**Hand-over after customer visit: small inspection underwater vehicle (ROV) on a cable**

The customer inspects quay walls, dams, tanks and moorings, and builds and repairs its own field kit. It wants a small camera ROV that one technician carries to the water and drives from the bank.

**Volume and cost:** about 60 a year. A middle-priced tool: cost counts, but a flooded vehicle costs more.

**Size:** at most 550 x 300 x 250 mm and 7.5 kg, carried in one hand.

**Depth:** 150 m, IP68, fresh water and sea.

**Existing console and cable, which stay:**
- 100 m of cable, 6 mm thick; longer ones may follow.
- One supply pair, 7.8 ohm there and back. The console gives at most 0.9 A and 30 V.
- Thin pairs for analogue video, RS-485 and a stop loop.

**Duty:** three hours a dive, with lamps on throughout and propulsion averaging a quarter of its full power. Ready again after 16 hours on the console, with nothing opened.

**Handling in water:**
- Move ahead, astern, up and down, and turn on the spot.
- Hold station in a 0.4 m/s current with 10 m of cable across the stream.
- Float level and close to neutral. Staff correct this at the waterside without opening a seal.

**Seeing:** a forward view that swings 80 degrees to each side and 55 up and down, and a fixed view astern. At least 1,500 lumens at the light sources.

**Knocks:**
- 200 N snatch on the carrying handle.
- 1,000 N pull on the cable, straight away from the vehicle.
- 80 N from the side near a propeller must not stop it.

**Tools:** their clip-on gauges fix underneath with two M5 screws 20 mm apart.

**Service:** the customer's workshop must be able to change a battery, a motor or a circuit board with hand tools and simple keys, without disturbing the rest.

**Our side:** we are a small machining and welding shop. At this number no mould can be paid for, and two people assemble everything by hand.

# The design

**What the dive asks for**

At 150 m the sea presses with 15 bar, 1.5 MPa. In a 0.4 m/s current the flow pressure is 0.5 x 1025 x 0.4² = 82 Pa. A vehicle of about 0.03 m² frontal area then feels 2.5 N. Ten metres of 6 mm cable feel 10 x 0.006 x 1.2 x 82 = 5.9 N. So I need more than 8.4 N ahead.

**The energy has to travel along**

The console's 0.9 A loses 7 V in the cable, so at most 0.9 x 23 = 21 W arrives. Three motors, two lamps and electronics draw about 100 W together, and about 43 W on the described dive. The vehicle therefore carries batteries, and the cable only charges them. Two NiMH packs of 14.4 V and 4.5 Ah hold 130 Wh, and 130 / 43 = 3.0 hours.

Lithium cells would save roughly 0.8 kg, but a neutral vehicle gets that back as ballast. NiMH also accepts a plain constant current. Each pack takes 0.45 A for 14 hours through its own ballast resistor, diode and thermostat. Full packs need 17.4 V in the cells, 3.2 V in ballast, diode and fuse, and 7 V in the cable: 27.6 V of the 30 V.

**Batteries low and outside the hull**

Twelve cells in each end of the hull would lengthen it by 2 x 67 mm. The domes already span 466 mm, so that makes 600 mm against the 550 allowed. Instead each pack lies in a 52 mm skid tube, 64 mm below the hull's axis. There it also keeps the vehicle upright: I estimate the weight 10.7 mm below the lift. The skids are 489 mm long over their caps and serve as feet.

**A hull with a hole through it**

The hull is a 110 mm tube of 6061-T6, bored to a 2.5 mm wall. Its hoop stress is 1.5 x 55 / 2.5 = 33 MPa. Even an endless tube of this wall buckles only at E/(4(1-ν²)) x (t/r)³ = 1.9 MPa. Another millimetre of wall would add 0.3 kg.

One vertical propeller must push near the middle. Outside the hull it would need a twin for balance: a fourth drive, whose motor alone weighs 170 g. A 74 mm tunnel through the hull needs one drive and costs about 0.35 litre of lift. Its wall is 4.5 mm where it braces the hull's openings and 1.5 mm between them. A 2 mm collar doubles each weld. I estimate 64 MPa at the upper seam, against a yield of 110 MPa beside a weld. Under sea pressure this is the most loaded place in hull and tunnel.

**Three drives without a shaft seal**

A lip seal on a 6 mm shaft, with a 0.5 mm band at 1.5 MPa and friction of 0.3, drags with 0.3 x 1.5 x π x 6 x 0.5 x 3 = 13 N mm. That is a fifth of the motor's torque, and the seal wears. I use a magnetic coupling through a 1 mm acetal wall instead. The wall carries 1.5 x 6.5 / 1 = 10 MPa. Metal there would drag in the turning field.

At 3,000 rpm a side propeller needs about 0.054 N m and the one in the tunnel 0.057. The motor gives 0.057 N m at 1.85 A and needs 0.032 x 314 + 1.85 x 1.7 = 13.2 V. Current is limited at 0.06 N m, and the coupling slips at 0.15 N m or more. The shaft runs wet in two flanged PPS bushes, which take thrust both ways.

All three drives share motor, coupling and bearings. Two sit in side pods level with the hull's axis, and they drive and steer. Their 62 mm propellers are of opposite hands, with lens-shaped sections that work alike both ways. I expect about 8 N from each, and 6 N in the tunnel.

The side ducts leave 1.5 mm at the blade tips. Each stands on a gusseted foot in a seat of the rear strut, cut after welding so that it is true to the pod.

**Looking round inside a dome**

Bought 4 inch acrylic domes close both ends. In the bow, a frame pans and a cradle tilts about the dome's centre. Each axis has a 13 g servo rated at 0.06 N m. About 40 g tilts; even 20 mm off its axis that takes 0.008 N m. Pan runs through two equal acetal gears, so the servo stands 40 mm behind the pan axis, out of the view. The pan gear's front is cut away for the same reason. The stern camera is fixed. Each side pod carries a 900 lumen lamp in its nose.

**Closures that the sea holds shut**

At 150 m about 12.5 kN press each end inward onto a shoulder. Outward, only trapped air pushes. The relief valve opens at 0.35 bar, which makes 0.035 x π/4 x 103.2² = 290 N. Axial M3 screws don't fit: the tube's end wall is 2.4 mm at its mouth and 3.4 mm behind it. A 1.6 mm nylon cord, half in the hull and half in the ring, spreads the 290 N round the tube. Two O-rings per ring are squeezed 19%. In each skid, a rod and two sleeve nuts draw the caps together.

**Making sixty a year**

Nothing needs a mould. The frame is turned, milled and TIG welded. Struts and arms are hollow, and the struts' 3 mm lips heat like the thin tubes. Seal bores, port faces and duct seats are cut after welding, which would otherwise pull them out of true. The frame is then painted, and carries a zinc anode. Caps, barriers and cones are turned from acetal. Propellers, ducts and the camera cradle are printed in PA12, because their shapes would take long milling.

Domes, motors, magnets, servos, cameras, packs, gland and valves are bought.

**Leads that stay dry**

Motor and lamp leads run through the hollow arms, and the lift motor's through a spoke of the tunnel. Battery leads pass the rear struts, where potting shuts each skid off from the hull. Looms between the ends pass beside the tunnel. Service loops let each end module draw out to its plugs. The drive board sits astern and the control board in the bow. On the control board, outlets of 10 V and more use another plug series than those of 5 V and less.

**Assembly and service**

The frame is finished first. Then come liners, leads and potting, the drives, lamps, packs, and the two end modules with their domes on. Ducts, handle and trim bars go on last. A battery comes out after one cap, and a board with its module. A motor comes out behind its propeller, unplugged through the lamp end or, for lift, the keel. The lift motor tilts out sideways under the grip, which crosses 69 mm above the tunnel. With its mount and plug it is 93 mm long, and stands 63 mm above the tunnel before it leaves its pod. A grip at 51 mm would leave room for a hand but stop the motor 12 mm short.

Trim bars of 17 g sit on four outside studs. One bar moved from stern to bow turns the vehicle about 2.6 degrees.

**Check against the brief**

- Size: met, 489 x 270 x 238 mm.
- Mass: met. The rating is 6.5 kg; I estimate 6.6 kg with leads and paint, and 6.8 kg with twelve more bars for the sea.
- 150 m and IP68: to be tested. A proof test at 22.5 bar would bring the seam to an estimated 96 of 110 MPa, which is a thin margin. Its 2.25 MPa exceeds what an endless tube bears, but with L = 302 mm between its thick ends this one buckles near 2.6E(t/d)^2.5/(L/d) = 5 MPa.
- Three hours: not shown. The 3.0 hours on paper take the whole charge of new packs, with no reserve. To be tested; before release the packs must grow or the draw must fall.
- Recharge: met, 14 hours through the cable. A longer cable has only 2.4 V to spare, which 2.4 / (0.9 x 0.078) = 34 m more would use up. Beyond that it needs a thicker supply pair.
- Console: video, RS-485 and stop loop have their leads and plugs; their work over 100 m is to be tested.
- Motion: met. The vehicle cannot move sideways.
- Current: about 16 N at rest against 8.4 N; to be tested.
- Trim: estimated 0.3 N light in fresh water; to be tested. Bars change outside all seals.
- View: met for the direction of the lens, 90 degrees to each side and 65 up and down, plus the stern view. Near the ends of pan the hull's ring covers the rear part of the picture; whether that will do at 80 degrees is a question for the customer. Pan uses the servo's whole 180 degrees.
- Light: met, 1,800 lumens at the sources.
- Handle: met. The opening under the grip, 121 mm long and about 63 high over the end of the lift propeller's shaft, takes one hand. With 200 N at mid-grip over 152 mm between screws, the 12 x 18 mm HDPE bar sees about 12 MPa against a yield near 25.
- Cable pull: the boss's weld sees 1000 / (π x 21.8 x 2.5) = 6 MPa. The bending of the thin hull wall round the boss, and the gland's grip, are to be tested.
- Side knock: estimated 100 N before a blade rubs; to be tested.
- Tools: met at the bow mount, with two M5 threads 20 mm apart. The stern mount carries the anode.
- Service: met by layout for batteries and boards. Missed for motors: to unplug one, its pod's lamp must come out, or for lift the cover at the keel. Before release, each motor's leads must get at least 110 mm of slack, to draw it out to its plug, with room behind the motor to stow it. That room has to be worked out, most of all for lift, whose cover ends 3 mm above the floor. The model has neither the slack nor the room yet. Whether the slack folds back unpinched as the motor slides in, with lamp and keel cover in place, is to be tested.
- Cost: not costed. Bought parts and hours in the shop must be priced before release.

One more weak spot: the skid relief valves have only about 5 mm of thread in acetal. The sea presses them onto their seats, but tightening can strip the thread. This stays open: the cap needs a thicker floor or a metal insert there.

design.py (build123d, millimetres) builds the pieces and their assembly, and ends with product, the parts list, where each made piece names the folder of its shop programs. Its other words: bodies: what moves as one, the first standing still; joins: how the copies of a body hold; joints: a tree, each at 0 in the pose drawn; couples: gears, screws, belts and cables; cables: drawn only; order: each copy with the way it comes from, and how far; show: about six seconds of the product at work; in_place: wound, tied or threaded where it sits; yearly: how many are made in a year; spec: the ratings, loads, sizes and flows of such a product; drives: what moves each axis; tools: tool points with their payload; balances: it walks, flies, swims or balances. Part 1 of 3:

FILE: design.py
"""Tethered mini inspection ROV for 150 m: three ducted thrusters, a pan and tilt camera, two battery skids.

The bow points to -y and port is +x. Sizes of the vehicle are measured from the middle of the hull's axis.
"""
import math

from build123d import *


# Hull
AXIS_Z = 90  # hull axis above the floor
HULL_D, HULL_WALL, HULL_L = 110, 2.5, 338  # bored out to this wall between its thicker ends
HULL_SEAL_D, HULL_SEAL_L = 103.2, 18  # seal bore at each end
HULL_MOUTH_D, HULL_MOUTH_L = 105.2, 5  # the largest O-ring passes this mouth and its groove 0.4 clear all round
LOCK_D, LOCK_AT, LOCK_W, LOCK_DEPTH = 1.6, 3, 1.8, 0.9  # a nylon cord holds each ring: it lies half in the mouth and half in the ring
GATE_X, GATE_W, GATE_L, GATE_R = 16, 16, 4, 2  # the cord goes in through this notch in the keel
RING_KEY_L, RING_KEY_R, RING_KEY_SEAT_L, RING_NOTCH_W = 6, 48.7, 4.4, 3.2  # a pin in each ring clocks it in a notch beside the gate
HULL_R = HULL_D / 2
WELD_GAP = 0.2  # on diameter, where a piece is set through the hull
LEAD_IN = 0.5  # of bores, at 30 degrees
SEAL_LEAD = 20  # degrees, where an O-ring is squeezed into the hull, a pod or the hub
PLAY = 0.1  # on diameter, off every sealed spigot
WIRE_PORT_D = 9
LINER_BORE, STRUT_LINER_L, PORT_LINER_L = 7.5, 33, 6  # sleeving keeps the leads off the edges of each wire port

# Thruster tunnel, with the spider that carries the lift pod
TUNNEL_Y, TUNNEL_D, TUNNEL_TOP, TUNNEL_BOTTOM = 11, 74, 61, -64  # its 4.5 wall braces both openings of the hull
THROAT_D = 65  # tunnel and ducts
WAIST_D, WAIST_BOTTOM, WAIST_TOP = 68, -24, 30  # the wall is thin between the welds, for buoyancy
LIP_R, WATERWAY_R = 1.5, 5.5  # both mouths are rounded
HUB_D, HUB_H, SPOKE_W, SPOKE_BORE = 40, 34, 7, 4
HUB_BOTTOM = TUNNEL_BOTTOM + LIP_R
HUB_TOP = HUB_BOTTOM + HUB_H
SPOKE_LINER_R, SPOKE_LINER_L = 16, 22  # its inner end clocks the lift guide
SPOKE_Z = HUB_BOTTOM + HUB_H / 2
SEAM_BEVEL = 1.8  # round each opening: the tunnel's weld fills it through the wall and is dressed flush
COLLAR_D, COLLAR_T, COLLAR_EDGE_R = 84, 2, 0.6  # doubler over each dressed seam, welded all round to both hull and tunnel
COLLAR_BORE = TUNNEL_D + 2 * WELD_GAP

# Screwed and sealed joints of pods, lamps and lift pod
FINE_PITCH = 1
POD_THREAD, POD_BORE = 31, 28.5  # M31 x 1, DIN 13-5: the largest O-ring passes its crests 0.4 clear all round
MOUTH_THREAD_L, MOUTH_L, MOUTH_CHAMFER = 7, 8.5, 0.2
SPIGOT_RELIEF, SPIGOT_THREAD_L, SPIGOT_GROOVE_AT, SPIGOT_L = 1.6, 6.5, 10.5, 14
HUB_THREAD, HUB_THREAD_L, HUB_SEAL_D, HUB_SEAL_L, HUB_LEAD_IN = 36, 13.5, 36.5, 5.5, 0.6  # the seal bore comes first: no ring enters the thread, which stays dry
HUB_GROOVE_AT, HUB_LAND_L, HUB_RELIEF_D, HUB_SPIGOT_L = 2, 5.2, 34.5, 12.5
CORD, GROOVE_W, GROOVE_DEPTH = 1.5, 2, 1.25
POD_RING, HUB_RING = 25.5, 33  # bores of the O-rings, which are stretched 2 and 3 % on their grooves

# Lead guides: each twin lead lies in a groove of its own, clear of the motor that slides in and of the bowl that turns
MOTOR_ROOM_D, GUIDE_BORE, GUIDE_GROOVE_W = 30.5, 26.5, 2.3
POD_ROOM_Z, POD_GUIDE_Z, POD_GUIDE_W, POD_GUIDE_LANE, POD_GUIDE_FLOOR_D, POD_GUIDE_SPIGOT_L = -62, -56, 12, 1.6, 28.1, 3
LIFT_GUIDE_D, LIFT_GUIDE_FLOOR_D, LIFT_GUIDE_END, LIFT_GUIDE_PILOT_L, LIFT_GUIDE_FLANGE_L, LIFT_GUIDE_SLOT_L = 30.2, 28.6, -75.5, 5, 7, 8

# Thruster drive, along its axis from the motor's face
MOTOR_D, MOTOR_L, MOTOR_PILOT_D, MOTOR_PILOT_L, MOTOR_PCD = 26, 57, 12, 2, 17
MOTOR_SHAFT_D, MOTOR_SHAFT_L, MOTOR_FLAT = 4, 10.5, 1.5
RIB_D, RIB_L = 26.5, 3
MOUNT_PLATE, MOUNT_BORE, MOUNT_L, MOUNT_KEY_HOLE = 2.5, 26, 31, 4
BELL_D, BELL_BORE, BELL_HUB_D, BELL_Z, BELL_WEB_Z, BELL_FLOOR_Z, BELL_SCREW_Z = 25, 20, 13, 4.5, 9.5, 11, 7
MAGNET_Z, MAGNET_L = 18.5, 10  # the coupling slips at 0.15 N m or more, over twice the peak torque
OUTER_MAGNET_D, OUTER_MAGNET_BORE, INNER_MAGNET_D, INNER_MAGNET_BORE = 22, 16, 11, 6
CAN_D, CAN_FLOOR = 12, 0.8  # a stainless can, filled with epoxy, keeps grit and salt off the wet magnet
GLUE_GAP = 0.06
WELL_D, WELL_BORE, WELL_Z, WELL_FLOOR, WELL_SEAT_Z = 15, 13, 11.5, 1.5, 16.5
FLANGE_L, FLANGE_GROOVES = 8, (1.4, 4.7)
BUSH_BORE, BUSH_D, BUSH_L, BUSH_FLANGE_D, BUSH_FLANGE_T = 4, 5.5, 4, 9.5, 0.75
CONE_BUSH_BORE, CONE_BUSH_D, CONE_BUSH_FLANGE_D, CONE_BUSH_FLANGE_T = 6, 8, 12, 1
CONE_SPIGOT_L, CONE_L, CONE_TIP_D, CONE_ARC_R, CONE_SEAT, CONE_HOLE_D, CONE_HOLE_Z = 9.5, 16, 15, 24, 12.5, 3, 4
CONE_Z = MOUNT_L + FLANGE_L + CONE_SPIGOT_L
POD_END_Z = CONE_Z - 0.2  # the cone clamps the drive before it meets the pod
CONE_KEY_R, CONE_KEY_Z = 11, 5  # two holes along the axis take a pin key, also down the tunnel
CONE_STEP_D, CONE_STEP_L = 24, 1.2  # an O-ring on this step keeps the cone from working loose
END_FLOAT = 0.15  # at each thrust face
SHAFT_Z, JOURNAL_D, REAR_JOURNAL_D, SHAFT_COLLAR_L, THRUST_COLLAR_D = 13.6, 3.96, 5.96, 2, 8
SHAFT_THREAD_L, SHAFT_RELIEF_D, SHAFT_RELIEF_L = 7.5, 3.1, 1.1
HUB_FLOAT = 0.2  # the nut clamps its washer on the shaft's shoulder, and the propeller floats between washer and pin
SHAFT_FRONT_Z = WELL_SEAT_Z + BUSH_FLANGE_T + END_FLOAT
SHAFT_REAR_Z = CONE_Z + CONE_SEAT - CONE_BUSH_FLANGE_T - END_FLOAT
DRIVE_PIN_D, DRIVE_PIN_L = 2, 10

# Propellers: three blades, opposite hands at the sides. At 3000 rpm each takes 0.054 N m and gives about 8 N; in the tunnel, 0.057 N m and 6 N
PROP_D, PROP_PITCH, PROP_HUB_D, BLADES, BLADE_ZONE = 62, 44, 14, 3, 11
PROP_Z = CONE_Z + CONE_L + 1
DRIVE_PIN_AT = 9  # from the free end of the hub: under the blades, where the shaft is hardly bent
BLADE_EDGE = 0.8
SIDE_HUB_L, LIFT_HUB_L = 33, BLADE_ZONE
BLADE_ROWS = [(5, 3.6, 2.4), (11, 8.5, 2.2), (18, 15, 1.9), (23, 18.5, 1.6), (28, 15.5, 1.4), (32, 7, 1.3)]  # radius, half width, thickness

# Side pods, their arms, lamps and ducts
POD_X, POD_D, POD_FRONT, POD_REAR = 97, 34, -88, 38
POD_MOTOR_Y = POD_REAR - POD_END_Z
POD_PORT_Y = -19
STRUT_T = 19  # arms and struts
ARM_FRONT, ARM_REAR = -46, 36
ARM_WALL, ARM_POCKET_FRONT = 3, -26
ARM_JIG_HOLE_D, ARM_JIG_HOLE = 2.5, (77, -31)
BEZEL_L, BEZEL_BAND_L, BEZEL_NOSE_D = 8, 3, 29
WINDOW_D, WINDOW_H = 28, 9
WINDOW_THREAD, WINDOW_NECK_D, WINDOW_NECK_L, WINDOW_SPIGOT_L, WINDOW_BORE, WINDOW_WALL = 24, 22, 2.5, 7, 19, 3.5
WINDOW_R = (WINDOW_D ** 2 / 4 + WINDOW_H ** 2) / (2 * WINDOW_H)
WINDOW_SEAL_D = WINDOW_NECK_D + 1.6 * CORD
LED_Z, LED_T, LED_SCREW_R, LED_PLUG_R, LED_PLUG_HOLE = -3, 1.6, 8, 6.5, 8
DUCT_Y, DUCT_D, DUCT_L, DUCT_MOUTH_D, DUCT_THROAT_L = 85, 76, 33, 71, 13
FOOT_W, FOOT_L, DUCT_BOLT_PITCH, CLAMP_T, DUCT_SKID_GAP, DUCT_HULL_GAP = 18, 28, 16, 5, 1.2, 1.5
SEAT_W, SEAT_DEPTH = FOOT_W + 0.2, 1  # the duct's seat is cut after welding, true to the pod's bore
LIFT_MOTOR_Z = -17
LIFT_FLANGE_L, LIFT_TAPER_L, LIFT_SLOT_W, LIFT_SLOT_DEPTH = 2, 8, 3, 1.5  # the slot in the rim takes a blade key
BOWL_BAND, BOWL_FLATS, BOWL_FLATS_Z = 4.5, 36, 1.5  # the spanner flats look fore and aft
BOWL_BORE, BOWL_BORE_Z, BOWL_FLOOR_D, BOWL_FLOOR_Z = 31.2, 13.5, 17, 20

# Skids and their struts
SKID_X, SKID_Y, SKID_D, SKID_L = 88, -4, 52, 434
SKID_WALL, SKID_SEAL_D = 2, 48.8
SKID_DROP = AXIS_Z - SKID_D / 2
SKID_REACH = math.hypot(SKID_X, SKID_DROP)
STRUT_ANGLE = math.degrees(math.atan2(SKID_DROP, SKID_X))
STRUT_MID = 70  # from the hull's axis to the holes of a strut
FRONT_STRUT = (-150, -58)
STRUT_HOLE_D, STRUT_HOLE_PITCH = 15, 22
STRUT_WELL_D, STRUT_VENT = 10, 3  # the front struts are hollow; each has a vent for welding in its underside, which is plugged afterwards
REAR_STRUT = (56, 104)
SKID_PORT_Y = REAR_STRUT[0] + STRUT_T / 2
CAP_BAND = 2
CAP_SPIGOT_L, CAP_GROOVES, CAP_RING, CAP_CORD, CAP_GROOVE_D, CAP_GROOVE_W = 10, (1.5, 5.65), 44, 2, 45.5, 2.65
CAP_HOLLOW_D, CAP_FLOOR_Z, CAP_PRY_X, CAP_PRY_L = 32, 15, 24.5, 1.5  # a screwdriver goes under the ledge on the underside
CAP_POLE = CAP_BAND + SKID_D / 2
NUT_HEAD_D, NUT_HEAD_L, NUT_SEAT_Z, NUT_SLOT = 11, 3, 24, 1.5  # a sleeve nut in each nose draws the caps together on a rod
NUT_BORE, NUT_L, NUT_GROOVES, NUT_THREAD_L, ROD_L = 8, 15, (1.5, 5), 7, 462
VENT_X, VENT_THREAD, VENT_HEAD_D, VENT_HEAD_L, VENT_SEAT_Z, VENT_SEAL_D, VENT_SEAL_L = -12, 5, 9, 4, 21, 7.4, 0.8  # relief valve in each stern cap
CELL_D, STICK_L, STICK_X, STICK_PITCH = 18.4, 405, 9, 18.6  # two sticks of six 4/3 FA cells, 18 x 67, on the low side of the rod
KEY_X, KEY_D, KEY_L, KEY_SEAT_D, KEY_SEAT_L, KEY_NOTCH_W = 19.5, 3, 16, 2.97, 8, 4  # a grooved pin in each cap keeps the pack from twisting its leads
VALLEY_X, VALLEY_W = -12, 14  # the leads lie beside the sticks, and pass end plate and pad through a notch
PAD_D, PAD_HOLE, PAD_T, PAD_KEY_HOLE = 46, 31, 6, 4.5  # self-adhesive foam on each end of a pack, squeezed by the cap
POTTING_L, BATTERY_LEADS, BATTERY_LANE = 25, (2, 1, 2), 1.8  # potting in the rear strut shuts each skid off from the hull

# Handle and its lugs
HANDLE_T, HANDLE_TOP, HANDLE_REAR, HANDLE_KNEE, HANDLE_NOSE, HANDLE_SLOPE = 12, 148, 95, -55, -156, 41
HANDLE_BASE = HULL_R + 0.2
GRIP_FRONT, GRIP_REAR, GRIP_TOP, GRIP_R = -54, 67, 130, 15  # the lift motor, with its mount and plug, tilts out under the grip
HANDLE_CORNER_R, HANDLE_KNEE_R, HANDLE_TOE_R, HANDLE_EDGE_R = 13, 22, 2.5, 1.5
LANYARD_HOLE = (82, 106, 12)
HANDLE_HOLES = [(-102, 73, 26), (-83, 105, 15), (-68, 121, 11), (-133, 64, 8), (-47, 140, 5), (66, 140, 5), (82, 86, 5), LANYARD_HOLE]  # y, z, diameter
LUG_Y, LUG_T, LUG_TOP, LUG_W, LUG_SHOULDER, LUG_ARC_R, LUG_ROOT_R, LUG_EDGE_R = (-70, 82), 12, 75, 18, 64, 58, 3, 1
LUG_TIP_R, LUG_TIP_ANGLE = 58.5, 51  # from the hull's axis, and from the upright
LUG_HOLES = [(12, 59.5, 4.5), (34, 47.5, 2.5)]  # x, z, diameter
LUG_BOLT_Z, LUG_SEAT_D, LUG_SEAT_L = 68.5, 7.5, 4.5
LUG_GAP = HANDLE_T + 0.3  # each pair is welded bolted to a spacer; paint takes half of the play

# Ports and mounts on the hull
BOSS_D, BOSS_IN, BOSS_OUT = 22, 45.5, 59.5  # the face stands clear of the bead, and is cut after welding
PORT_THREAD, PORT_PITCH, PORT_SEAL_D, PORT_SEAL_L = 12, 1.5, 15.8, 1.2
PORTS = {"tether": (128, 0), "socket": (-42, 45), "sensor": (-47, 180), "valve": (69, 180)}  # y, and degrees from the top toward port
KEEL_Y, KEEL_L, KEEL_W, KEEL_BOTTOM, KEEL_RAKE = (-94, 112), 52, 18, -74, 16  # accessory mounts
KEEL_SLOT_Z, KEEL_SLOT_W, KEEL_SLOT_DEPTH = -68, 3, 2
KEEL_HOLES, KEEL_THREAD_L = (-17, 3), 9
TRIM_Y, TRIM_Z = sum(KEEL_HOLES) / 2, -61  # a stud in each side of each mount carries the ballast, outside and above the rails
TRIM_STUD_L, TRIM_STUD_GRIP, THIN_NUT_T = 46, 8, 2.5
TRIM_L, TRIM_H, TRIM_T, TRIM_BARS = 52, 11, 4, (3, 2, 1, 2)  # 17 g each: bow starboard and port, stern port and starboard; seven fit on a stud

# Hull rings, along their axis from the tube's end, and domes
RING_BAND = 9.5
RING_PILOT_L, RING_SPIGOT_L, RING_SKIRT_BORE = 4.7, 17, 95
RING_GROOVES, RING_SEAL, RING_CORD, RING_GROOVE_D, RING_GROOVE_W = (7.7, 12.3), 97, 2.5, 99.2, 3.15  # the O-rings are stretched 2 % and squeezed 19 %
RING_BORE, RING_FLANGE_D, RING_FLANGE_AT, RING_FLANGE_T, RING_PCD = 92, 78, 13, 4.5, 84
RING_FLANGE_Z = RING_FLANGE_T - RING_FLANGE_AT
RING_BAY_W, RING_BAY_ANGLES = 12, (36, 114)  # the flange is cut away at both sides, for buoyancy
ARM_HOLE_ANGLE, TRAY_HOLE_ANGLE = 15, 45  # from the upright
PRY_D, PRY_X, PRY_L = 20, 63, 1.2  # a recess at each side of the band, to lever the ring out
DOME_SEAT_Z, DOME_THREAD, FACE_SEAL_D, FACE_SEAL_DEPTH = 2, 107, 99, 1.2
DOME_R, DOME_WALL, DOME_SKIRT = 51, 5, 11  # 4 inch dome port
DOME_FLANGE_D, DOME_FLANGE_T = 105.8, 2.5
RETAINER_BORE, RETAINER_L, RETAINER_CHAMFER = 102.4, 6, 0.7  # it rides on the dome's skirt, and is undone only to change a dome
RETAINER_SLOTS, RETAINER_SLOT_W, RETAINER_SLOT_DEPTH = 6, 5, 1
RETAINER_Z = DOME_SEAT_Z + DOME_FLANGE_T
DOME_Y = HULL_L / 2 + DOME_SEAT_Z + DOME_SKIRT
BAY_Y = HULL_L / 2 - RING_FLANGE_AT

# Camera gimbal, from the centre of the bow dome
FRAME_W, FRAME_H, FRAME_T, FRAME_BAR, FRAME_CUT, FRAME_R = 61, 65, 9, 4.5, 12, 3
FRAME_PAD_W, PIVOT_D, PIVOT_SEAT_D, TILT_SEAT_D = 14, 4, 3.97, 4.03  # the pan pins are grooved and pressed, the tilt pin is bonded
GEAR_MODULE, GEAR_TEETH, GEAR_T, GEAR_BACKLASH, GEAR_HUB_D, GEAR_WEB, GEAR_DOWEL_X = 0.8, 50, 3, 0.12, 25, 2.5, 10
GEAR_CENTRES = GEAR_MODULE * GEAR_TEETH
PAN_GEAR_FRONT = 6.1  # the pan gear meshes only with its rear half; its front is cut away, out of the camera's view
PIVOT_ARM_Z = FRAME_H / 2 + GEAR_T + END_FLOAT + BUSH_FLANGE_T
PIVOT_ARM_W, PIVOT_ARM_T, PIVOT_FOOT_W = 12, 4, 32
FLANGE_Y = DOME_SEAT_Z + DOME_SKIRT - RING_FLANGE_Z
SERVO_L, SERVO_W, SERVO_UP, SERVO_DOWN, SERVO_AXIS = 22.8, 12.2, 6.8, 15.9, 6.1  # 13 g micro servo
SERVO_EARS, SERVO_EAR_T, SERVO_HOLE_PITCH, SERVO_COLLAR_D, SERVO_COLLAR_H = 32.3, 2.5, 27.8, 11.6, 4
SPLINE_D, SPLINE_H, SPLINE_TEETH, SPLINE_GRIP = 4.8, 3, 21, 2.5
HORN_HUB_D, HORN_H, HORN_L, HORN_W, HORN_T, HORN_PITCH, HORN_KEY_HOLE = 7.2, 3.7, 19, 5, 2, 14, 4.5  # splined metal horn with two M2 threads
HORN_HOLES = [side * HORN_PITCH / 2 for side in (-1, 1)]
SERVO_MID = SERVO_AXIS - SERVO_L / 2
SERVO_HOLES = [SERVO_MID + side * SERVO_HOLE_PITCH / 2 for side in (-1, 1)]
SERVO_REACH = SERVO_UP + SERVO_COLLAR_H + SPLINE_H - SPLINE_GRIP  # from the ears to the horn
SERVO_WINDOW = (SERVO_L + 0.5, SERVO_W + 0.5)
SERVO_LEAD = (SERVO_AXIS, 0, 4 - SERVO_DOWN)
TILT_SERVO_X = FRAME_W / 2 - FRAME_BAR - SERVO_REACH - HORN_H
CAMERA_W, CAMERA_T, CAMERA_HOLE_PITCH, CAMERA_Y, LENS_D, LENS_REACH = 38, 1.6, 34, -12, 14, 20  # 38 mm board camera, M12 lens
CAMERA_PLUG, LENS_HOLES, LENS_BASE_T = (-7, 9, -5), [(0, -10), (0, 10)], 5
CRADLE_W, CRADLE_FRONT, CRADLE_T, CRADLE_POST_D, CRADLE_WINDOW, CRADLE_WALL, CRADLE_BOSS_L = 40, -9, 2.4, 6, 26, 6, 7
CRADLE_PILOT_D = 1.7  # for thread-forming screws
CRADLE_BACK = SERVO_W / 2
PLATE_W, PLATE_T, PLATE_WINDOW, CAMERA_POST_L = 44, 1.5, 24, 25  # stern camera

# Trays and boards, from the inner face of a ring
TRAY_T, BEND_R = 2.5, 2.5
TRAY_W, TRAY_L, TRAY_FOOT_W, TRAY_FOOT_Z, TRAY_FOOT_CUT, TRAY_RECESS_W, TRAY_RECESS_L = 72, 104, 17, -35, 5, 36, 8
TRAY_WINDOW_Y, TRAY_WINDOW = 68, (46, 54, 6)  # lets air reach the board's underside
TRAY_Z = SERVO_REACH - FRAME_H / 2
PAN_SERVO_Y = GEAR_CENTRES - (DOME_Y - BAY_Y)
STANDOFF_D, STANDOFF_L, STANDOFF_X, STANDOFF_Y = 4.2, 8, 31, (10, 36, 97)
BOARD_T, BOARD_R, BOARD_END, BOARD_HOLE, VH_PIN_HOLE = 1.6, 3, 102, 3.2, 1.7
BOARD_Z = TRAY_Z + STANDOFF_L
DRIVE_BOARD_START, CONTROL_BOARD_START = 4, 31
DRIVE_BOARD_HOLES = [(side * STANDOFF_X, y) for y in STANDOFF_Y for side in (-1, 1)]
CONTROL_BOARD_HOLES = DRIVE_BOARD_HOLES[2:]
PLUG_SERIES = {"VH": (3.96, 3.9, 8.5, 15), "XH": (2.5, 4.9, 5.8, 10), "PH": (2, 3.9, 4.5, 8)}  # JST: pitch, length past the pins, width, mated height
DRIVE_PLUGS = {  # series, ways, middle of the pins, turn
    "port battery": ("VH", 3, (-14, 95), 0), "starboard battery": ("VH", 3, (14, 95), 0), "lift motor": ("XH", 2, (0, 95), 0),
    "port pod": ("XH", 4, (-31, 52), 90), "starboard pod": ("XH", 4, (31, 52), 90), "tether charge": ("VH", 2, (30, 19), 90),
    "stop loop": ("PH", 2, (31, 28), 90), "drive link": ("PH", 15, (0, 9), 0)}
CONTROL_PLUGS = {  # like plugs have like pins, and the outlets of 10 V and more are of another series than those of 5 V and less
    "control link": ("PH", 15, (10, 97), 0), "depth sensor": ("PH", 4, (-16, 97), 0), "tether data": ("PH", 5, (-31, 82), 90),
    "accessory": ("XH", 5, (31, 66), 90), "stern camera": ("XH", 3, (31, 82), 90), "bow camera": ("XH", 3, (-31, 62), 90),
    "tilt servo": ("PH", 3, (31, 50), 90), "pan servo": ("PH", 3, (18, 36), 0)}

# Screws: pitch and clearance hole; ISO 4762 head diameter, height and key; ISO 10511 flats, body and height
PITCH = {2: 0.4, 3: 0.5, 4: 0.7, 5: 0.8}
CLEAR = {2: 2.4, 3: 3.4, 4: 4.5, 5: 5.5}
SOCKET_HEAD = {2: (3.8, 2, 1.5), 3: (5.5, 3, 2.5), 4: (7, 4, 3), 5: (8.5, 5, 4)}
LOCK_NUT = {4: (7, 3.2, 5), 5: (8, 4.7, 6.2)}
INSERT_D, INSERT_L = 5, 8

UP = (Align.CENTER, Align.CENTER, Align.MIN)
ALONG_X, ALONG_Y, FORWARD, OVER = Rot(0, 90, 0), Rot(-90, 0, 0), Rot(90, 0, 0), Rot(180, 0, 0)  # turn z to +x, +y, -y, -z


def polar(r, degrees):
    """The point at r that lies so many degrees from the upright: across, up."""
    return r * math.sin(math.radians(degrees)), r * math.cos(math.radians(degrees))


def drill_point(d):
    return d / 2 / math.tan(math.radians(59))


HULL_ENDS = [Rot(0, 0, turn) * Pos(0, -HULL_L / 2, 0) * FORWARD for turn in (0, 180)]  # z looks out of the tube, y up
RING_ARM_HOLES = [polar(RING_PCD / 2, a + side * ARM_HOLE_ANGLE) for a in (0, 180) for side in (-1, 1)]
RING_TRAY_HOLES = [polar(RING_PCD / 2, 180 + side * TRAY_HOLE_ANGLE) for side in (-1, 1)]
CAMERA_HOLES = [(u * CAMERA_HOLE_PITCH / 2, v * CAMERA_HOLE_PITCH / 2) for u in (-1, 1) for v in (-1, 1)]
MOTOR_HOLES = [polar(MOTOR_PCD / 2, 120 * k) for k in range(3)]
STRUT_HOLES_Y = [sum(FRONT_STRUT) / 2 + k * STRUT_HOLE_PITCH for k in (-1, 0, 1)]
STRUT_FLOORS = [STRUT_MID + side * (STRUT_HOLE_D / 2 + ARM_WALL) for side in (-1, 1)]
STRUT_WELLS_Y = [STRUT_HOLES_Y[end] + side * (STRUT_HOLE_D / 2 + ARM_WALL + STRUT_WELL_D / 2) for end, side in ((0, -1), (-1, 1))]
STRUT_VENT_AT = (STRUT_MID, STRUT_WELLS_Y[1])
DUCT_BOLTS_Y = [side * DUCT_BOLT_PITCH / 2 for side in (-1, 1)]
KEEL_TOP = -math.sqrt(HULL_R ** 2 - KEEL_W ** 2 / 4)


# Features, cut into the piece that is being built

def barrel(d, z0, z1, mode=Mode.ADD):
    with Locations((0, 0, min(z0, z1))):
        Cylinder(d / 2, abs(z1 - z0), align=UP, mode=mode)


def bore(d, z0, z1):
    barrel(d, z0, z1, Mode.SUBTRACT)


def groove(d, z0, z1):
    with BuildSketch(Plane.XZ) as section:
        with Locations((d / 2, min(z0, z1))):
            Rectangle(10, abs(z1 - z0), align=Align.MIN)
    revolve(section.sketch, Axis.Z, mode=Mode.SUBTRACT)


def taper(d0, z0, d1, z1, mode=Mode.SUBTRACT):
    with Locations(Plane((0, 0, z0), z_dir=(0, 0, z1 - z0))):
        Cone(d0 / 2, d1 / 2, abs(z1 - z0), align=UP, mode=mode)


def lead_in(d, z, inward, size=LEAD_IN, angle=30):
    """The tapered mouth of a bore d that opens at z."""
    taper(d + 2 * size, z, d, z + inward * size / math.tan(math.radians(angle)))


def hole(d, at, along, depth, point=False):
    with Locations(Plane(at, z_dir=along)):
        bore(d, 0, depth)
        if point:
            taper(d, depth, 0, depth + drill_point(d))


def tapped_hole(m, at, along, depth):
    """A blind thread, with the tap drill three pitches deeper."""
    hole(m, at, along, depth)
    hole(m - PITCH[m], at, along, depth + 3 * PITCH[m], point=True)


def rim(piece, d, z):
    return piece.edges().filter_by(GeomType.CIRCLE).filter_by(lambda e: abs(2 * e.radius - d) < 0.01 and abs(e.arc_center.Z - z) < 0.01)


def mouth(z, inward):
    """A pod's countersunk thread, with the lead-in of its seal bore behind it."""
    core = POD_THREAD - FINE_PITCH
    bore(POD_THREAD, z, z + inward * MOUTH_THREAD_L)
    lead_in(POD_THREAD, z, inward, MOUTH_CHAMFER, 45)
    bore(core, z, z + inward * MOUTH_L)
    lead_in(POD_BORE, z + inward * MOUTH_L, inward, (core - POD_BORE) / 2, SEAL_LEAD)


def spigot(piece, length, sealed=True):
    """The male part for a mouth: from a shoulder at z = 0 downward, relief, thread, pilot and O-ring groove."""
    barrel(POD_THREAD, -SPIGOT_THREAD_L, 0)
    barrel(POD_BORE - PLAY, -length, 0)
    chamfer(rim(piece, POD_THREAD, -SPIGOT_THREAD_L), 0.7)
    chamfer(rim(piece, POD_BORE - PLAY, -length), 0.4)
    groove(POD_BORE - PLAY, -SPIGOT_RELIEF, 0)
    if sealed:
        groove(POD_BORE - 2 * GROOVE_DEPTH, -SPIGOT_GROOVE_AT - GROOVE_W, -SPIGOT_GROOVE_AT)


def hub_spigot(piece):
    """The male part for the tunnel's hub: from a shoulder at z = 0 downward, O-ring groove, relief and thread."""
    barrel(HUB_THREAD, -HUB_SPIGOT_L, 0)
    barrel(HUB_SEAL_D - PLAY, -HUB_LAND_L, 0)
    chamfer(rim(piece, HUB_THREAD, -HUB_SPIGOT_L), 0.7)
    groove(HUB_SEAL_D - 2 * GROOVE_DEPTH, -HUB_GROOVE_AT - GROOVE_W, -HUB_GROOVE_AT)
    groove(HUB_RELIEF_D, -HUB_LAND_L - SPIGOT_RELIEF, -HUB_LAND_L)


def strut(front, rear, reach, far_d):
    """A round-ended bar along +x, saddled to the hull and to the tube whose axis lies at reach."""
    with BuildSketch(Plane.YZ) as section:
        with Locations(((front + rear) / 2, 0)):
            SlotOverall(rear - front, STRUT_T)
    extrude(section.sketch, reach)
    for x, d in ((0, HULL_D), (reach, far_d)):
        hole(d, (x, front - 1, 0), (0, 1, 0), rear - front + 2)


def weld_lips(front, rear):
    """A pocket under each saddle of a strut leaves a lip about as thick as the tube that it is welded to."""
    for floor, reach in zip(STRUT_FLOORS, (-HULL_R, SKID_D)):
        with BuildSketch(Plane.YZ.offset(floor)) as pocket:
            with Locations(((front + rear) / 2, 0)):
                SlotOverall(rear - front - 2 * ARM_WALL, STRUT_T - 2 * ARM_WALL)
        extrude(pocket.sketch, reach, mode=Mode.SUBTRACT)


# Welded frame

def keel_notches():
    """The notch for a ring's key and the gate for its cord, open to the tube's end."""
    with BuildSketch(Plane.XZ) as notches:
        SlotCenterToCenter(2 * LOCK_AT + PLAY, RING_NOTCH_W, rotation=90)
        with Locations((GATE_X, -GATE_L)):
            RectangleRounded(GATE_W, GATE_L + GATE_R, GATE_R, align=(Align.CENTER, Align.MIN))
    return notches.sketch


def make_hull_tube():
    with BuildPart() as hull:
        with Locations(ALONG_Y):
            barrel(HULL_D, -HULL_L / 2, HULL_L / 2)
            bore(HULL_D - 2 * HULL_WALL, HULL_SEAL_L - HULL_L / 2, HULL_L / 2 - HULL_SEAL_L)
        hole(TUNNEL_D + WELD_GAP, (0, TUNNEL_Y, HULL_D), (0, 0, -1), 2 * HULL_D)
        openings = hull.edges().filter_by(GeomType.BSPLINE)
        chamfer(openings.filter_by(lambda edge: math.hypot(edge.center().X, edge.center().Z) > HULL_R - HULL_WALL / 2), SEAM_BEVEL)
        for end in HULL_ENDS:
            with Locations(end):
                bore(HULL_SEAL_D, -HULL_SEAL_L, 0)
                bore(HULL_MOUTH_D, -HULL_MOUTH_L, 0)
                lead_in(HULL_MOUTH_D, 0, -1)
                lead_in(HULL_SEAL_D, -HULL_MOUTH_L, -1, (HULL_MOUTH_D - HULL_SEAL_D) / 2, SEAL_LEAD)
                bore(HULL_MOUTH_D + 2 * LOCK_DEPTH, -LOCK_AT - LOCK_W / 2, -LOCK_AT + LOCK_W / 2)
            extrude(end * keel_notches(), HULL_D, mode=Mode.SUBTRACT)
        for y, angle in PORTS.values():
            x, z = polar(1, angle)
            hole(BOSS_D, (0, y, 0), (x, 0, z), HULL_D)
        for side in (-1, 1):
            hole(WIRE_PORT_D, (0, POD_PORT_Y, 0), (side, 0, 0), HULL_D)
            hole(WIRE_PORT_D, (0, SKID_PORT_Y, 0), (side * SKID_X, 0, -SKID_DROP), HULL_D)
    return hull.part


def waterways():
    """The two openings between the spokes, at the keel end of the tunnel."""
    with BuildSketch(Plane.XY.offset(HUB_BOTTOM)) as openings:
        Circle(THROAT_D / 2)
        Circle(HUB_D / 2, mode=Mode.SUBTRACT)
        Rectangle(SPOKE_W, TUNNEL_D, mode=Mode.SUBTRACT)
        fillet(openings.vertices().filter_by(lambda v: abs(v.X) < SPOKE_W), WATERWAY_R)
    return openings.sketch


def make_tunnel():
    with BuildPart() as tunnel:
        barrel(TUNNEL_D, TUNNEL_BOTTOM, TUNNEL_TOP)
        bore(THROAT_D, TUNNEL_BOTTOM, TUNNEL_TOP)
        groove(WAIST_D, WAIST_BOTTOM, WAIST_TOP)
        fillet([edge for d in (TUNNEL_D, THROAT_D) for z in (TUNNEL_BOTTOM, TUNNEL_TOP) for edge in rim(tunnel, d, z)], LIP_R)
        barrel(THROAT_D, HUB_BOTTOM, HUB_TOP)
        extrude(waterways(), HUB_H, mode=Mode.SUBTRACT)
        bore(HUB_THREAD - FINE_PITCH, HUB_BOTTOM, HUB_TOP)
        for z, inward in ((HUB_BOTTOM, 1), (HUB_TOP, -1)):
            bore(HUB_THREAD, z, z + inward * HUB_THREAD_L)
            bore(HUB_SEAL_D, z, z + inward * HUB_SEAL_L)
            lead_in(HUB_SEAL_D, z, inward, HUB_LEAD_IN, SEAL_LEAD)
        hole(SPOKE_BORE, (0, 0, SPOKE_Z), (0, 1, 0), TUNNEL_D)
    return tunnel.part


def make_tunnel_collar():
    with BuildPart() as ring:
        barrel(COLLAR_D, 0, HULL_D)
        bore(COLLAR_BORE, 0, HULL_D)
        add(Solid.make_cylinder(HULL_R, HULL_D, Plane((0, -HULL_R, 0), (0, 0, -1), (0, 1, 0))), mode=Mode.INTERSECT)
    seat = ring.faces().sort_by(lambda face: face.bounding_box().min.Z)[-1]
    with BuildPart() as collar:
        thicken(seat, COLLAR_T)
        fillet(collar.faces().sort_by(SortBy.AREA)[-1].edges(), COLLAR_EDGE_R)
    return collar.part


def make_pod_arm():
    with BuildPart() as arm:
        strut(ARM_FRONT, ARM_REAR, POD_X, POD_D)
        with BuildSketch(Plane.YZ):  # dry passage for the leads
            with Locations(((ARM_POCKET_FRONT + ARM_REAR - ARM_WALL) / 2, 0)):
                SlotOverall(ARM_REAR - ARM_WALL - ARM_POCKET_FRONT, STRUT_T - 2 * ARM_WALL)
        extrude(amount=POD_X, mode=Mode.SUBTRACT)
        hole(ARM_JIG_HOLE_D, (*ARM_JIG_HOLE, STRUT_T), (0, 0, -1), 2 * STRUT_T)
    return arm.part


POD_FRONT_Z = POD_FRONT - POD_MOTOR_Y
POD_PORT_Z = POD_PORT_Y - POD_MOTOR_Y


def make_pod():
    with BuildPart() as pod:
        barrel(POD_D, POD_FRONT_Z, POD_END_Z)
        bore(RIB_D, -RIB_L, 0)
        bore(POD_BORE, 0, POD_END_Z)
        bore(MOTOR_ROOM_D, POD_ROOM_Z, -RIB_L)
        bore(POD_BORE, POD_FRONT_Z, POD_ROOM_Z)
        mouth(POD_END_Z, -1)
        mouth(POD_FRONT_Z, 1)
        hole(WIRE_PORT_D, (0, 0, POD_PORT_Z), (-1, 0, 0), POD_D)
    return pod.part


def make_front_strut():
    with BuildPart() as front:
        strut(*FRONT_STRUT, SKID_REACH, SKID_D)
        with Locations(*[(STRUT_MID, y, 0) for y in STRUT_HOLES_Y]):
            Hole(STRUT_HOLE_D / 2)
        weld_lips(*FRONT_STRUT)
        for y in STRUT_WELLS_Y:
            hole(STRUT_WELL_D, (0, y, 0), (1, 0, 0), SKID_REACH)
        hole(STRUT_VENT, (*STRUT_VENT_AT, 0), (0, 0, -1), STRUT_T)
    return front.part


def make_rear_strut():
    with BuildPart() as rear:
        strut(*REAR_STRUT, SKID_REACH, SKID_D)
        weld_lips(*REAR_STRUT)
        with Locations(*[(STRUT_MID, DUCT_Y, side * STRUT_T / 2) for side in (-1, 1)]):  # seats of the duct and its clamp
            Box(SEAT_W, SKID_L, 2 * SEAT_DEPTH, mode=Mode.SUBTRACT)
        hole(WIRE_PORT_D, (0, SKID_PORT_Y, 0), (1, 0, 0), SKID_REACH)
        with Locations(*[(STRUT_MID, DUCT_Y + y, 0) for y in DUCT_BOLTS_Y]):
            Hole(CLEAR[4] / 2)
    return rear.part


def make_skid_tube():
    with BuildPart() as skid:
        with Locations(ALONG_Y):
            barrel(SKID_D, -SKID_L / 2, SKID_L / 2)
            bore(SKID_D - 2 * SKID_WALL, -SKID_L / 2, SKID_L / 2)
            for end in (-1, 1):
                bore(SKID_SEAL_D, end * SKID_L / 2, end * (SKID_L / 2 - CAP_SPIGOT_L - 1))
                lead_in(SKID_SEAL_D, end * SKID_L / 2, -end)
        hole(WIRE_PORT_D, (0, SKID_PORT_Y - SKID_Y, 0), (-1, 0, 0), SKID_D)
    return skid.part


def lug_outline():
    """A saddle lug, flat in XY with the hull's axis at the origin."""
    tip = polar(LUG_TIP_R, LUG_TIP_ANGLE)
    with BuildSketch() as outline:
        with BuildLine():
            Polyline(tip, polar(HULL_R - 5, LUG_TIP_ANGLE), (LUG_GAP / 2, HULL_R - 10), (LUG_GAP / 2, LUG_TOP), (LUG_W, LUG_TOP), (LUG_W, LUG_SHOULDER))
            RadiusArc((LUG_W, LUG_SHOULDER), tip, LUG_ARC_R)
        make_face()
        fillet(outline.vertices().sort_by_distance((LUG_W, LUG_SHOULDER))[0], LUG_ROOT_R)
        Circle(HULL_R, mode=Mode.SUBTRACT)
    return outline.sketch


def lug_blank():
    with BuildPart() as lug:
        extrude(lug_outline(), LUG_T / 2, both=True)
        fillet(lug.edges().group_by(Axis.Z)[0] + lug.edges().group_by(Axis.Z)[-1], LUG_EDGE_R)
        for x, z, d in LUG_HOLES:
            with Locations((x, z)):
                Hole(d / 2)
    return lug.part


def make_handle_lug():
    with BuildPart() as lug:
        add(lug_blank())
        hole(CLEAR[4], (LUG_W, LUG_BOLT_Z, 0), (-1, 0, 0), LUG_W)
        hole(LUG_SEAT_D, (LUG_W + 1, LUG_BOLT_Z, 0), (-1, 0, 0), LUG_SEAT_L + 1)
    return lug.part


def make_tapped_lug():
    with BuildPart() as lug:
        add(lug_blank())
        hole(4, (LUG_W + 1, LUG_BOLT_Z, 0), (-1, 0, 0), LUG_W)
    return lug.part


def make_port_boss():
    with BuildPart() as boss:
        barrel(BOSS_D - WELD_GAP, BOSS_IN, BOSS_OUT)
        chamfer(boss.edges().filter_by(GeomType.CIRCLE), 0.5)
        bore(PORT_THREAD, BOSS_IN, BOSS_OUT)
        bore(PORT_SEAL_D, BOSS_OUT - PORT_SEAL_L, BOSS_OUT)
    return boss.part


def make_accessory_mount():
    with BuildPart() as mount:
        with BuildSketch(Plane.YZ):
            Polygon((-KEEL_L / 2, KEEL_TOP), (-KEEL_L / 2, KEEL_BOTTOM), (KEEL_L / 2 - KEEL_RAKE, KEEL_BOTTOM),
                    (KEEL_L / 2, KEEL_BOTTOM + KEEL_RAKE), (KEEL_L / 2, KEEL_TOP), align=None)
        extrude(amount=KEEL_W / 2, both=True)
        hole(HULL_D, (0, -KEEL_L, 0), (0, 1, 0), 2 * KEEL_L)
        with Locations(*[(side * KEEL_W / 2, 0, KEEL_SLOT_Z) for side in (-1, 1)]):  # rails for an accessory's shoe
            Box(2 * KEEL_SLOT_DEPTH, 2 * KEEL_L, KEEL_SLOT_W, mode=Mode.SUBTRACT)
        hole(5, (-KEEL_W, TRIM_Y, TRIM_Z), (1, 0, 0), 2 * KEEL_W)
        for y in KEEL_HOLES:
            tapped_hole(5, (0, y, KEEL_BOTTOM), (0, 0, 1), KEEL_THREAD_L)
    return mount.part


# Closures

RING_EDGE = 0.5


def ring_bays():
    with BuildSketch(Plane.XY.offset(RING_FLANGE_Z)) as bays:
        for side in (-1, 1):
            first, last = [side * angle for angle in RING_BAY_ANGLES]
            SlotArc(Edge.make_three_point_arc(*[polar((RING_BORE - RING_BAY_W) / 2, angle) for angle in (first, (first + last) / 2, last)]), RING_BAY_W)
    return bays.sketch


def make_hull_ring():
    pilot, nose = HULL_MOUTH_D - PLAY, HULL_SEAL_D - PLAY
    with BuildPart() as ring:
        barrel(HULL_D, 0, RING_BAND)
        barrel(pilot, -RING_PILOT_L, 0)
        taper(pilot, -RING_PILOT_L, nose, (nose - pilot) / 2 - RING_PILOT_L, Mode.ADD)
        barrel(nose, -RING_SPIGOT_L, 0)
        chamfer(rim(ring, nose, -RING_SPIGOT_L) + rim(ring, HULL_D, RING_BAND), RING_EDGE)
        groove(pilot - 2 * LOCK_DEPTH, -LOCK_AT - LOCK_W / 2, -LOCK_AT + LOCK_W / 2)
        for depth in RING_GROOVES:
            groove(RING_GROOVE_D, -depth, -depth - RING_GROOVE_W)
        bore(DOME_THREAD, RETAINER_Z - FINE_PITCH / 2, RING_BAND)
        lead_in(DOME_THREAD, RING_BAND, -1, MOUTH_CHAMFER, 45)
        bore(DOME_THREAD - FINE_PITCH, DOME_SEAT_Z, RING_BAND)
        bore(RING_BORE, RING_FLANGE_Z, DOME_SEAT_Z)
        bore(RING_FLANGE_D, -RING_FLANGE_AT, RING_FLANGE_Z)
        bore(RING_SKIRT_BORE, -RING_SPIGOT_L, -RING_FLANGE_AT)
        extrude(ring_bays(), RING_FLANGE_T, dir=(0, 0, -1), mode=Mode.SUBTRACT)
        with BuildSketch(Plane.XY.offset(DOME_SEAT_Z)):  # face seal under the dome
            Circle((FACE_SEAL_D + GROOVE_W) / 2)
            Circle((FACE_SEAL_D - GROOVE_W) / 2, mode=Mode.SUBTRACT)
        extrude(amount=-FACE_SEAL_DEPTH, mode=Mode.SUBTRACT)
        with Locations(*RING_ARM_HOLES, *RING_TRAY_HOLES):
            bore(3, -RING_FLANGE_AT, RING_FLANGE_Z)
        with Locations(*[(side * PRY_X, 0) for side in (-1, 1)]):
            bore(PRY_D, 0, PRY_L)
        hole(KEY_SEAT_D, (0, -pilot / 2, -LOCK_AT), (0, 1, 0), RING_KEY_SEAT_L, point=True)
    return ring.part


def make_dome_retainer():
    with BuildPart() as retainer:
        barrel(DOME_THREAD, 0, RETAINER_L)
        chamfer(retainer.edges().filter_by(GeomType.CIRCLE), RETAINER_CHAMFER)
        bore(RETAINER_BORE, 0, RETAINER_L)
        with Locations((0, 0, RETAINER_L)), PolarLocations(RETAINER_BORE / 2, RETAINER_SLOTS):  # for a ring key
            Box(2 * RETAINER_SLOT_W, RETAINER_SLOT_W, 2 * RETAINER_SLOT_DEPTH, mode=Mode.SUBTRACT)
    return retainer.part

def make_skid_cap():
    with BuildPart() as cap:
        with BuildSketch(Plane.XZ):
            with BuildLine():
                Polyline((0, CAP_POLE), (0, 0), (SKID_D / 2, 0), (SKID_D / 2, CAP_BAND))
                CenterArc((0, CAP_BAND), SKID_D / 2, 0, 90)
            make_face()
        revolve(axis=Axis.Z)
        barrel(SKID_SEAL_D - PLAY, -CAP_SPIGOT_L, 0)
        chamfer(rim(cap, SKID_SEAL_D - PLAY, -CAP_SPIGOT_L), 0.7)
        for depth in CAP_GROOVES:
            groove(CAP_GROOVE_D, -depth, -depth - CAP_GROOVE_W)
        bore(CAP_HOLLOW_D, -CAP_SPIGOT_L, CAP_FLOOR_Z)
        bore(NUT_BORE, CAP_FLOOR_Z, CAP_POLE)
        bore(NUT_HEAD_D + 2 * PLAY, NUT_SEAT_Z, CAP_POLE)
        lead_in(NUT_BORE, NUT_SEAT_Z, -1, 0.3)
        with Locations((CAP_PRY_X, 0, 0)):
            Box(SKID_D, SKID_D, CAP_PRY_L, align=(Align.MIN, Align.CENTER, Align.MIN), mode=Mode.SUBTRACT)
        hole(KEY_SEAT_D, (KEY_X, 0, -CAP_SPIGOT_L), (0, 0, 1), KEY_SEAT_L, point=True)
    return cap.part


def make_stern_cap():
    with BuildPart() as cap:
        add(make_skid_cap())
        with Locations((VENT_X, 0)):
            bore(VENT_THREAD, CAP_FLOOR_Z, CAP_POLE)
            bore(VENT_SEAL_D, VENT_SEAT_Z - VENT_SEAL_L, CAP_POLE)
            bore(VENT_HEAD_D + 2 * PLAY, VENT_SEAT_Z, CAP_POLE)
    return cap.part


def make_cap_nut():
    with BuildPart() as nut:
        barrel(NUT_HEAD_D, 0, NUT_HEAD_L)
        barrel(NUT_BORE - PLAY, -NUT_L, 0)
        chamfer(rim(nut, NUT_HEAD_D, NUT_HEAD_L) + rim(nut, NUT_BORE - PLAY, -NUT_L), 0.5)
        for depth in NUT_GROOVES:
            groove(NUT_BORE - 2 * GROOVE_DEPTH, -depth, -depth - GROOVE_W)
        tapped_hole(4, (0, 0, -NUT_L), (0, 0, 1), NUT_THREAD_L)
        with Locations((0, 0, NUT_HEAD_L)):
            Box(NUT_HEAD_D, NUT_SLOT, 2 * NUT_SLOT, mode=Mode.SUBTRACT)
    return nut.part


def make_trim_bar():
    with BuildPart() as bar:
        with BuildSketch():
            SlotOverall(TRIM_L, TRIM_H)
            Circle(CLEAR[5] / 2, mode=Mode.SUBTRACT)
        extrude(amount=TRIM_T)
    return bar.part


def notch(x, width):
    """A round-ended notch that runs outward from x."""
    with BuildSketch() as slot:
        with Locations((x + math.copysign(width, x), 0)):
            SlotCenterToCenter(2 * width, width)
    return slot.sketch


def make_battery_pad():
    with BuildPart() as pad:
        barrel(PAD_D, 0, PAD_T)
        Hole(PAD_HOLE / 2)
        hole(PAD_KEY_HOLE, (KEY_X, 0, 0), (0, 0, 1), PAD_T)
        extrude(notch(VALLEY_X, VALLEY_W), PAD_T, mode=Mode.SUBTRACT)
    return pad.part


def handle_outline():
    """The handle from port: x runs aft and y up."""
    nose_top = HANDLE_TOP - (HANDLE_KNEE - HANDLE_NOSE) * math.tan(math.radians(HANDLE_SLOPE))
    corners = [((HANDLE_NOSE, HANDLE_BASE), HANDLE_TOE_R), ((GRIP_FRONT, HANDLE_BASE), HANDLE_TOE_R), ((GRIP_FRONT, GRIP_TOP), GRIP_R), ((GRIP_REAR, GRIP_TOP), GRIP_R),
               ((GRIP_REAR, HANDLE_BASE), HANDLE_TOE_R), ((HANDLE_REAR, HANDLE_BASE), HANDLE_TOE_R), ((HANDLE_REAR, HANDLE_TOP), HANDLE_CORNER_R),
               ((HANDLE_KNEE, HANDLE_TOP), HANDLE_KNEE_R), ((HANDLE_NOSE, nose_top), HANDLE_TOE_R)]
    with BuildSketch() as outline:
        Polygon(*[corner for corner, _ in corners], align=None)
        for corner, radius in corners:
            fillet(outline.vertices().sort_by_distance(corner)[0], radius)
    return outline.sketch


def make_handle():
    with BuildPart() as handle:
        extrude(handle_outline(), HANDLE_T / 2, both=True)
        fillet(handle.edges().group_by(Axis.Z)[0] + handle.edges().group_by(Axis.Z)[-1], HANDLE_EDGE_R)
        for y, z, d in HANDLE_HOLES + [(y, LUG_BOLT_Z, CLEAR[4]) for y in LUG_Y]:
            with Locations((y, z)):
                Hole(d / 2)
    return handle.part


# Thrusters

LIFT_RIB_Z = LIFT_MOTOR_Z - HUB_TOP
LIFT_END_Z = LIFT_RIB_Z + POD_END_Z


def make_lift_pod():
    with BuildPart() as pod:
        hub_spigot(pod)
        barrel(HUB_D, 0, LIFT_FLANGE_L)
        taper(HUB_D, LIFT_FLANGE_L, POD_D, LIFT_FLANGE_L + LIFT_TAPER_L, Mode.ADD)
        barrel(POD_D, 0, LIFT_END_Z)
        bore(RIB_D, LIFT_RIB_Z - RIB_L, LIFT_RIB_Z)
        bore(MOTOR_ROOM_D, -HUB_SPIGOT_L, LIFT_RIB_Z - RIB_L)
        lead_in(MOTOR_ROOM_D, -HUB_SPIGOT_L, 1)
        bore(POD_BORE, LIFT_RIB_Z, LIFT_END_Z)
        mouth(LIFT_END_Z, -1)
        with Locations((0, 0, LIFT_END_Z)):
            Box(HUB_D, LIFT_SLOT_W, 2 * LIFT_SLOT_DEPTH, mode=Mode.SUBTRACT)
    return pod.part


def make_lift_bowl():
    with BuildPart() as bowl:
        hub_spigot(bowl)
        barrel(HUB_D, 0, BOWL_BAND)
        with Locations((0, 0, BOWL_BAND)):
            Sphere(HUB_D / 2, arc_size1=0, align=UP)
        with Locations(*[(0, side * (BOWL_FLATS + HUB_D) / 2, BOWL_FLATS_Z) for side in (-1, 1)]):
            Box(HUB_D, HUB_D, HUB_D, align=UP, mode=Mode.SUBTRACT)
        bore(BOWL_BORE, -HUB_SPIGOT_L, BOWL_BORE_Z)
        lead_in(BOWL_BORE, -HUB_SPIGOT_L, 1)
        taper(BOWL_BORE, BOWL_BORE_Z, BOWL_FLOOR_D, BOWL_FLOOR_Z)
    return bowl.part


def make_pod_guide():
    """It lies against the pod's wall, with its grooves toward the wall and its spigot in the wire port."""
    port = (-POD_GUIDE_FLOOR_D / 2, 0, POD_PORT_Z)
    with BuildPart() as guide:
        with BuildSketch(Plane.XY.offset(POD_GUIDE_Z)):
            Circle((MOTOR_ROOM_D - GLUE_GAP) / 2)
            Circle(GUIDE_BORE / 2, mode=Mode.SUBTRACT)
            Rectangle(POD_D, POD_GUIDE_W, align=(Align.MAX, Align.CENTER), mode=Mode.INTERSECT)
        extrude(amount=-RIB_L - POD_GUIDE_Z)
        with Locations(Plane(port, z_dir=(-1, 0, 0))):
            reach = (MOTOR_ROOM_D - POD_GUIDE_FLOOR_D) / 2 + POD_GUIDE_SPIGOT_L
            barrel(WIRE_PORT_D - 3 * PLAY, 0, reach)
            bore(LINER_BORE - 5 * PLAY, 0, reach)
        with BuildSketch(Plane.XY.offset(POD_GUIDE_Z)):
            with Locations(*[(-POD_GUIDE_FLOOR_D / 2, side * POD_GUIDE_LANE) for side in (-1, 1)]):
                Rectangle(POD_GUIDE_W, GUIDE_GROOVE_W)
            Circle(MOTOR_ROOM_D / 2, mode=Mode.INTERSECT)
            Circle(POD_GUIDE_FLOOR_D / 2, mode=Mode.SUBTRACT)
        extrude(amount=POD_PORT_Z - POD_GUIDE_Z, mode=Mode.SUBTRACT)
    return guide.part


LIFT_GUIDE_Z = HUB_TOP - HUB_SPIGOT_L


def make_lift_guide():
    """A sleeve round the motor's tail: the leads come in by its slot and run down the groove inside it, and the bowl turns outside it."""
    top = LIFT_GUIDE_Z + LIFT_GUIDE_PILOT_L
    with BuildPart() as guide:
        barrel(LIFT_GUIDE_D, LIFT_GUIDE_END, top)
        barrel(HUB_RELIEF_D, LIFT_GUIDE_Z - LIFT_GUIDE_FLANGE_L, LIFT_GUIDE_Z)
        chamfer(rim(guide, LIFT_GUIDE_D, LIFT_GUIDE_END), 0.5)
        bore(GUIDE_BORE, LIFT_GUIDE_END, top)
        lead_in(GUIDE_BORE, top, -1)
        with BuildSketch(Plane.XY.offset(LIFT_GUIDE_END)):
            Circle(LIFT_GUIDE_FLOOR_D / 2)
            Rectangle(GUIDE_GROOVE_W, HUB_D, align=(Align.CENTER, Align.MIN), mode=Mode.INTERSECT)
        extrude(amount=top - LIFT_GUIDE_END, mode=Mode.SUBTRACT)
        with Locations((0, HUB_D / 2, LIFT_GUIDE_Z - LIFT_GUIDE_SLOT_L)):
            Box(SPOKE_BORE + 2 * PLAY, HUB_D, HUB_H, align=UP, mode=Mode.SUBTRACT)
    return guide.part


def make_motor_mount():
    with BuildPart() as mount:
        barrel(POD_BORE - PLAY, 0, MOUNT_L)
        chamfer(rim(mount, POD_BORE - PLAY, 0), 0.3)
        bore(MOUNT_BORE, MOUNT_PLATE, MOUNT_L)
        bore(MOTOR_PILOT_D, 0, MOUNT_PLATE)
        with Locations(*MOTOR_HOLES):
            bore(CLEAR[2], 0, MOUNT_PLATE)
        hole(MOUNT_KEY_HOLE, (0, 0, BELL_SCREW_Z), (1, 0, 0), POD_D)  # for the key of the bell's set screw
    return mount.part


def make_magnet_bell():
    with BuildPart() as bell:
        barrel(BELL_HUB_D, BELL_Z, BELL_WEB_Z)
        barrel(BELL_D, BELL_WEB_Z, MAGNET_Z + MAGNET_L)
        chamfer(rim(bell, BELL_HUB_D, BELL_Z) + rim(bell, BELL_D, BELL_WEB_Z), 0.3)
        bore(BELL_BORE, BELL_FLOOR_Z, MAGNET_Z)
        bore(OUTER_MAGNET_D + GLUE_GAP, MAGNET_Z, MAGNET_Z + MAGNET_L)
        lead_in(OUTER_MAGNET_D + GLUE_GAP, MAGNET_Z + MAGNET_L, -1, 0.3)
        bore(MOTOR_SHAFT_D, BELL_Z, BELL_FLOOR_Z)
        hole(3, (0, 0, BELL_SCREW_Z), (1, 0, 0), BELL_HUB_D)
    return bell.part


BARRIER_END_Z = MOUNT_L + FLANGE_L


def make_barrier():
    with BuildPart() as barrier:
        barrel(WELL_D, WELL_Z, MOUNT_L)
        barrel(POD_BORE - PLAY, MOUNT_L, BARRIER_END_Z)
        chamfer(rim(barrier, WELL_D, WELL_Z) + rim(barrier, POD_BORE - PLAY, MOUNT_L), 0.3)
        for z in FLANGE_GROOVES:
            groove(POD_BORE - 2 * GROOVE_DEPTH, MOUNT_L + z, MOUNT_L + z + GROOVE_W)
        bore(WELL_BORE, WELL_SEAT_Z, BARRIER_END_Z)
        lead_in(WELL_BORE, BARRIER_END_Z, -1)
        bore(BUSH_D, WELL_Z + WELL_FLOOR, WELL_SEAT_Z)
    return barrier.part


CONE_BAND_L = 2


def make_tail_cone():
    with BuildPart() as cone:
        spigot(cone, CONE_SPIGOT_L, sealed=False)
        with BuildSketch(Plane.XZ):
            with BuildLine():
                Polyline((CONE_TIP_D / 2, CONE_L), (0, CONE_L), (0, 0), (POD_D / 2, 0), (POD_D / 2, CONE_BAND_L))
                RadiusArc((POD_D / 2, CONE_BAND_L), (CONE_TIP_D / 2, CONE_L), -CONE_ARC_R)
            make_face()
        revolve(axis=Axis.Z)
        groove(CONE_STEP_D, -CONE_SPIGOT_L, CONE_STEP_L - CONE_SPIGOT_L)
        bore(WELL_BORE, -CONE_SPIGOT_L, CONE_SEAT)
        bore(CONE_BUSH_D, CONE_SEAT, CONE_L)
        hole(CONE_HOLE_D, (-POD_D, 0, CONE_HOLE_Z), (1, 0, 0), 2 * POD_D)  # floods the bushes
        with Locations(*[(0, side * CONE_KEY_R) for side in (-1, 1)]):
            bore(CONE_HOLE_D, CONE_KEY_Z, CONE_L)
    return cone.part


def shaft_of(hub_l):
    shoulder = PROP_Z + hub_l + HUB_FLOAT
    end = shoulder + SHAFT_THREAD_L
    with BuildPart() as shaft:
        barrel(JOURNAL_D, SHAFT_Z, SHAFT_FRONT_Z)
        barrel(INNER_MAGNET_BORE - GLUE_GAP, SHAFT_FRONT_Z, SHAFT_REAR_Z)
        barrel(INNER_MAGNET_D, MAGNET_Z + MAGNET_L, MAGNET_Z + MAGNET_L + SHAFT_COLLAR_L)
        barrel(THRUST_COLLAR_D, SHAFT_REAR_Z - SHAFT_COLLAR_L, SHAFT_REAR_Z)
        barrel(REAR_JOURNAL_D, SHAFT_REAR_Z, shoulder)
        barrel(4, shoulder, end)
        chamfer(rim(shaft, JOURNAL_D, SHAFT_Z) + rim(shaft, 4, end), 0.4)
        groove(SHAFT_RELIEF_D, shoulder, shoulder + SHAFT_RELIEF_L)
        hole(DRIVE_PIN_D, (-PROP_HUB_D, 0, PROP_Z + hub_l - DRIVE_PIN_AT), (1, 0, 0), 2 * PROP_HUB_D)
    return shaft.part


def make_side_shaft():
    return shaft_of(SIDE_HUB_L)


def make_lift_shaft():
    return shaft_of(LIFT_HUB_L)


CAN_END_Z = MAGNET_Z + MAGNET_L + SHAFT_COLLAR_L


def make_magnet_can():
    with BuildPart() as can:
        barrel(CAN_D, MAGNET_Z - CAN_FLOOR, CAN_END_Z)
        bore(INNER_MAGNET_D + GLUE_GAP, MAGNET_Z, CAN_END_Z)
        Hole(INNER_MAGNET_BORE / 2)
    return can.part


PIN_SLOT_PLAY = 0.4
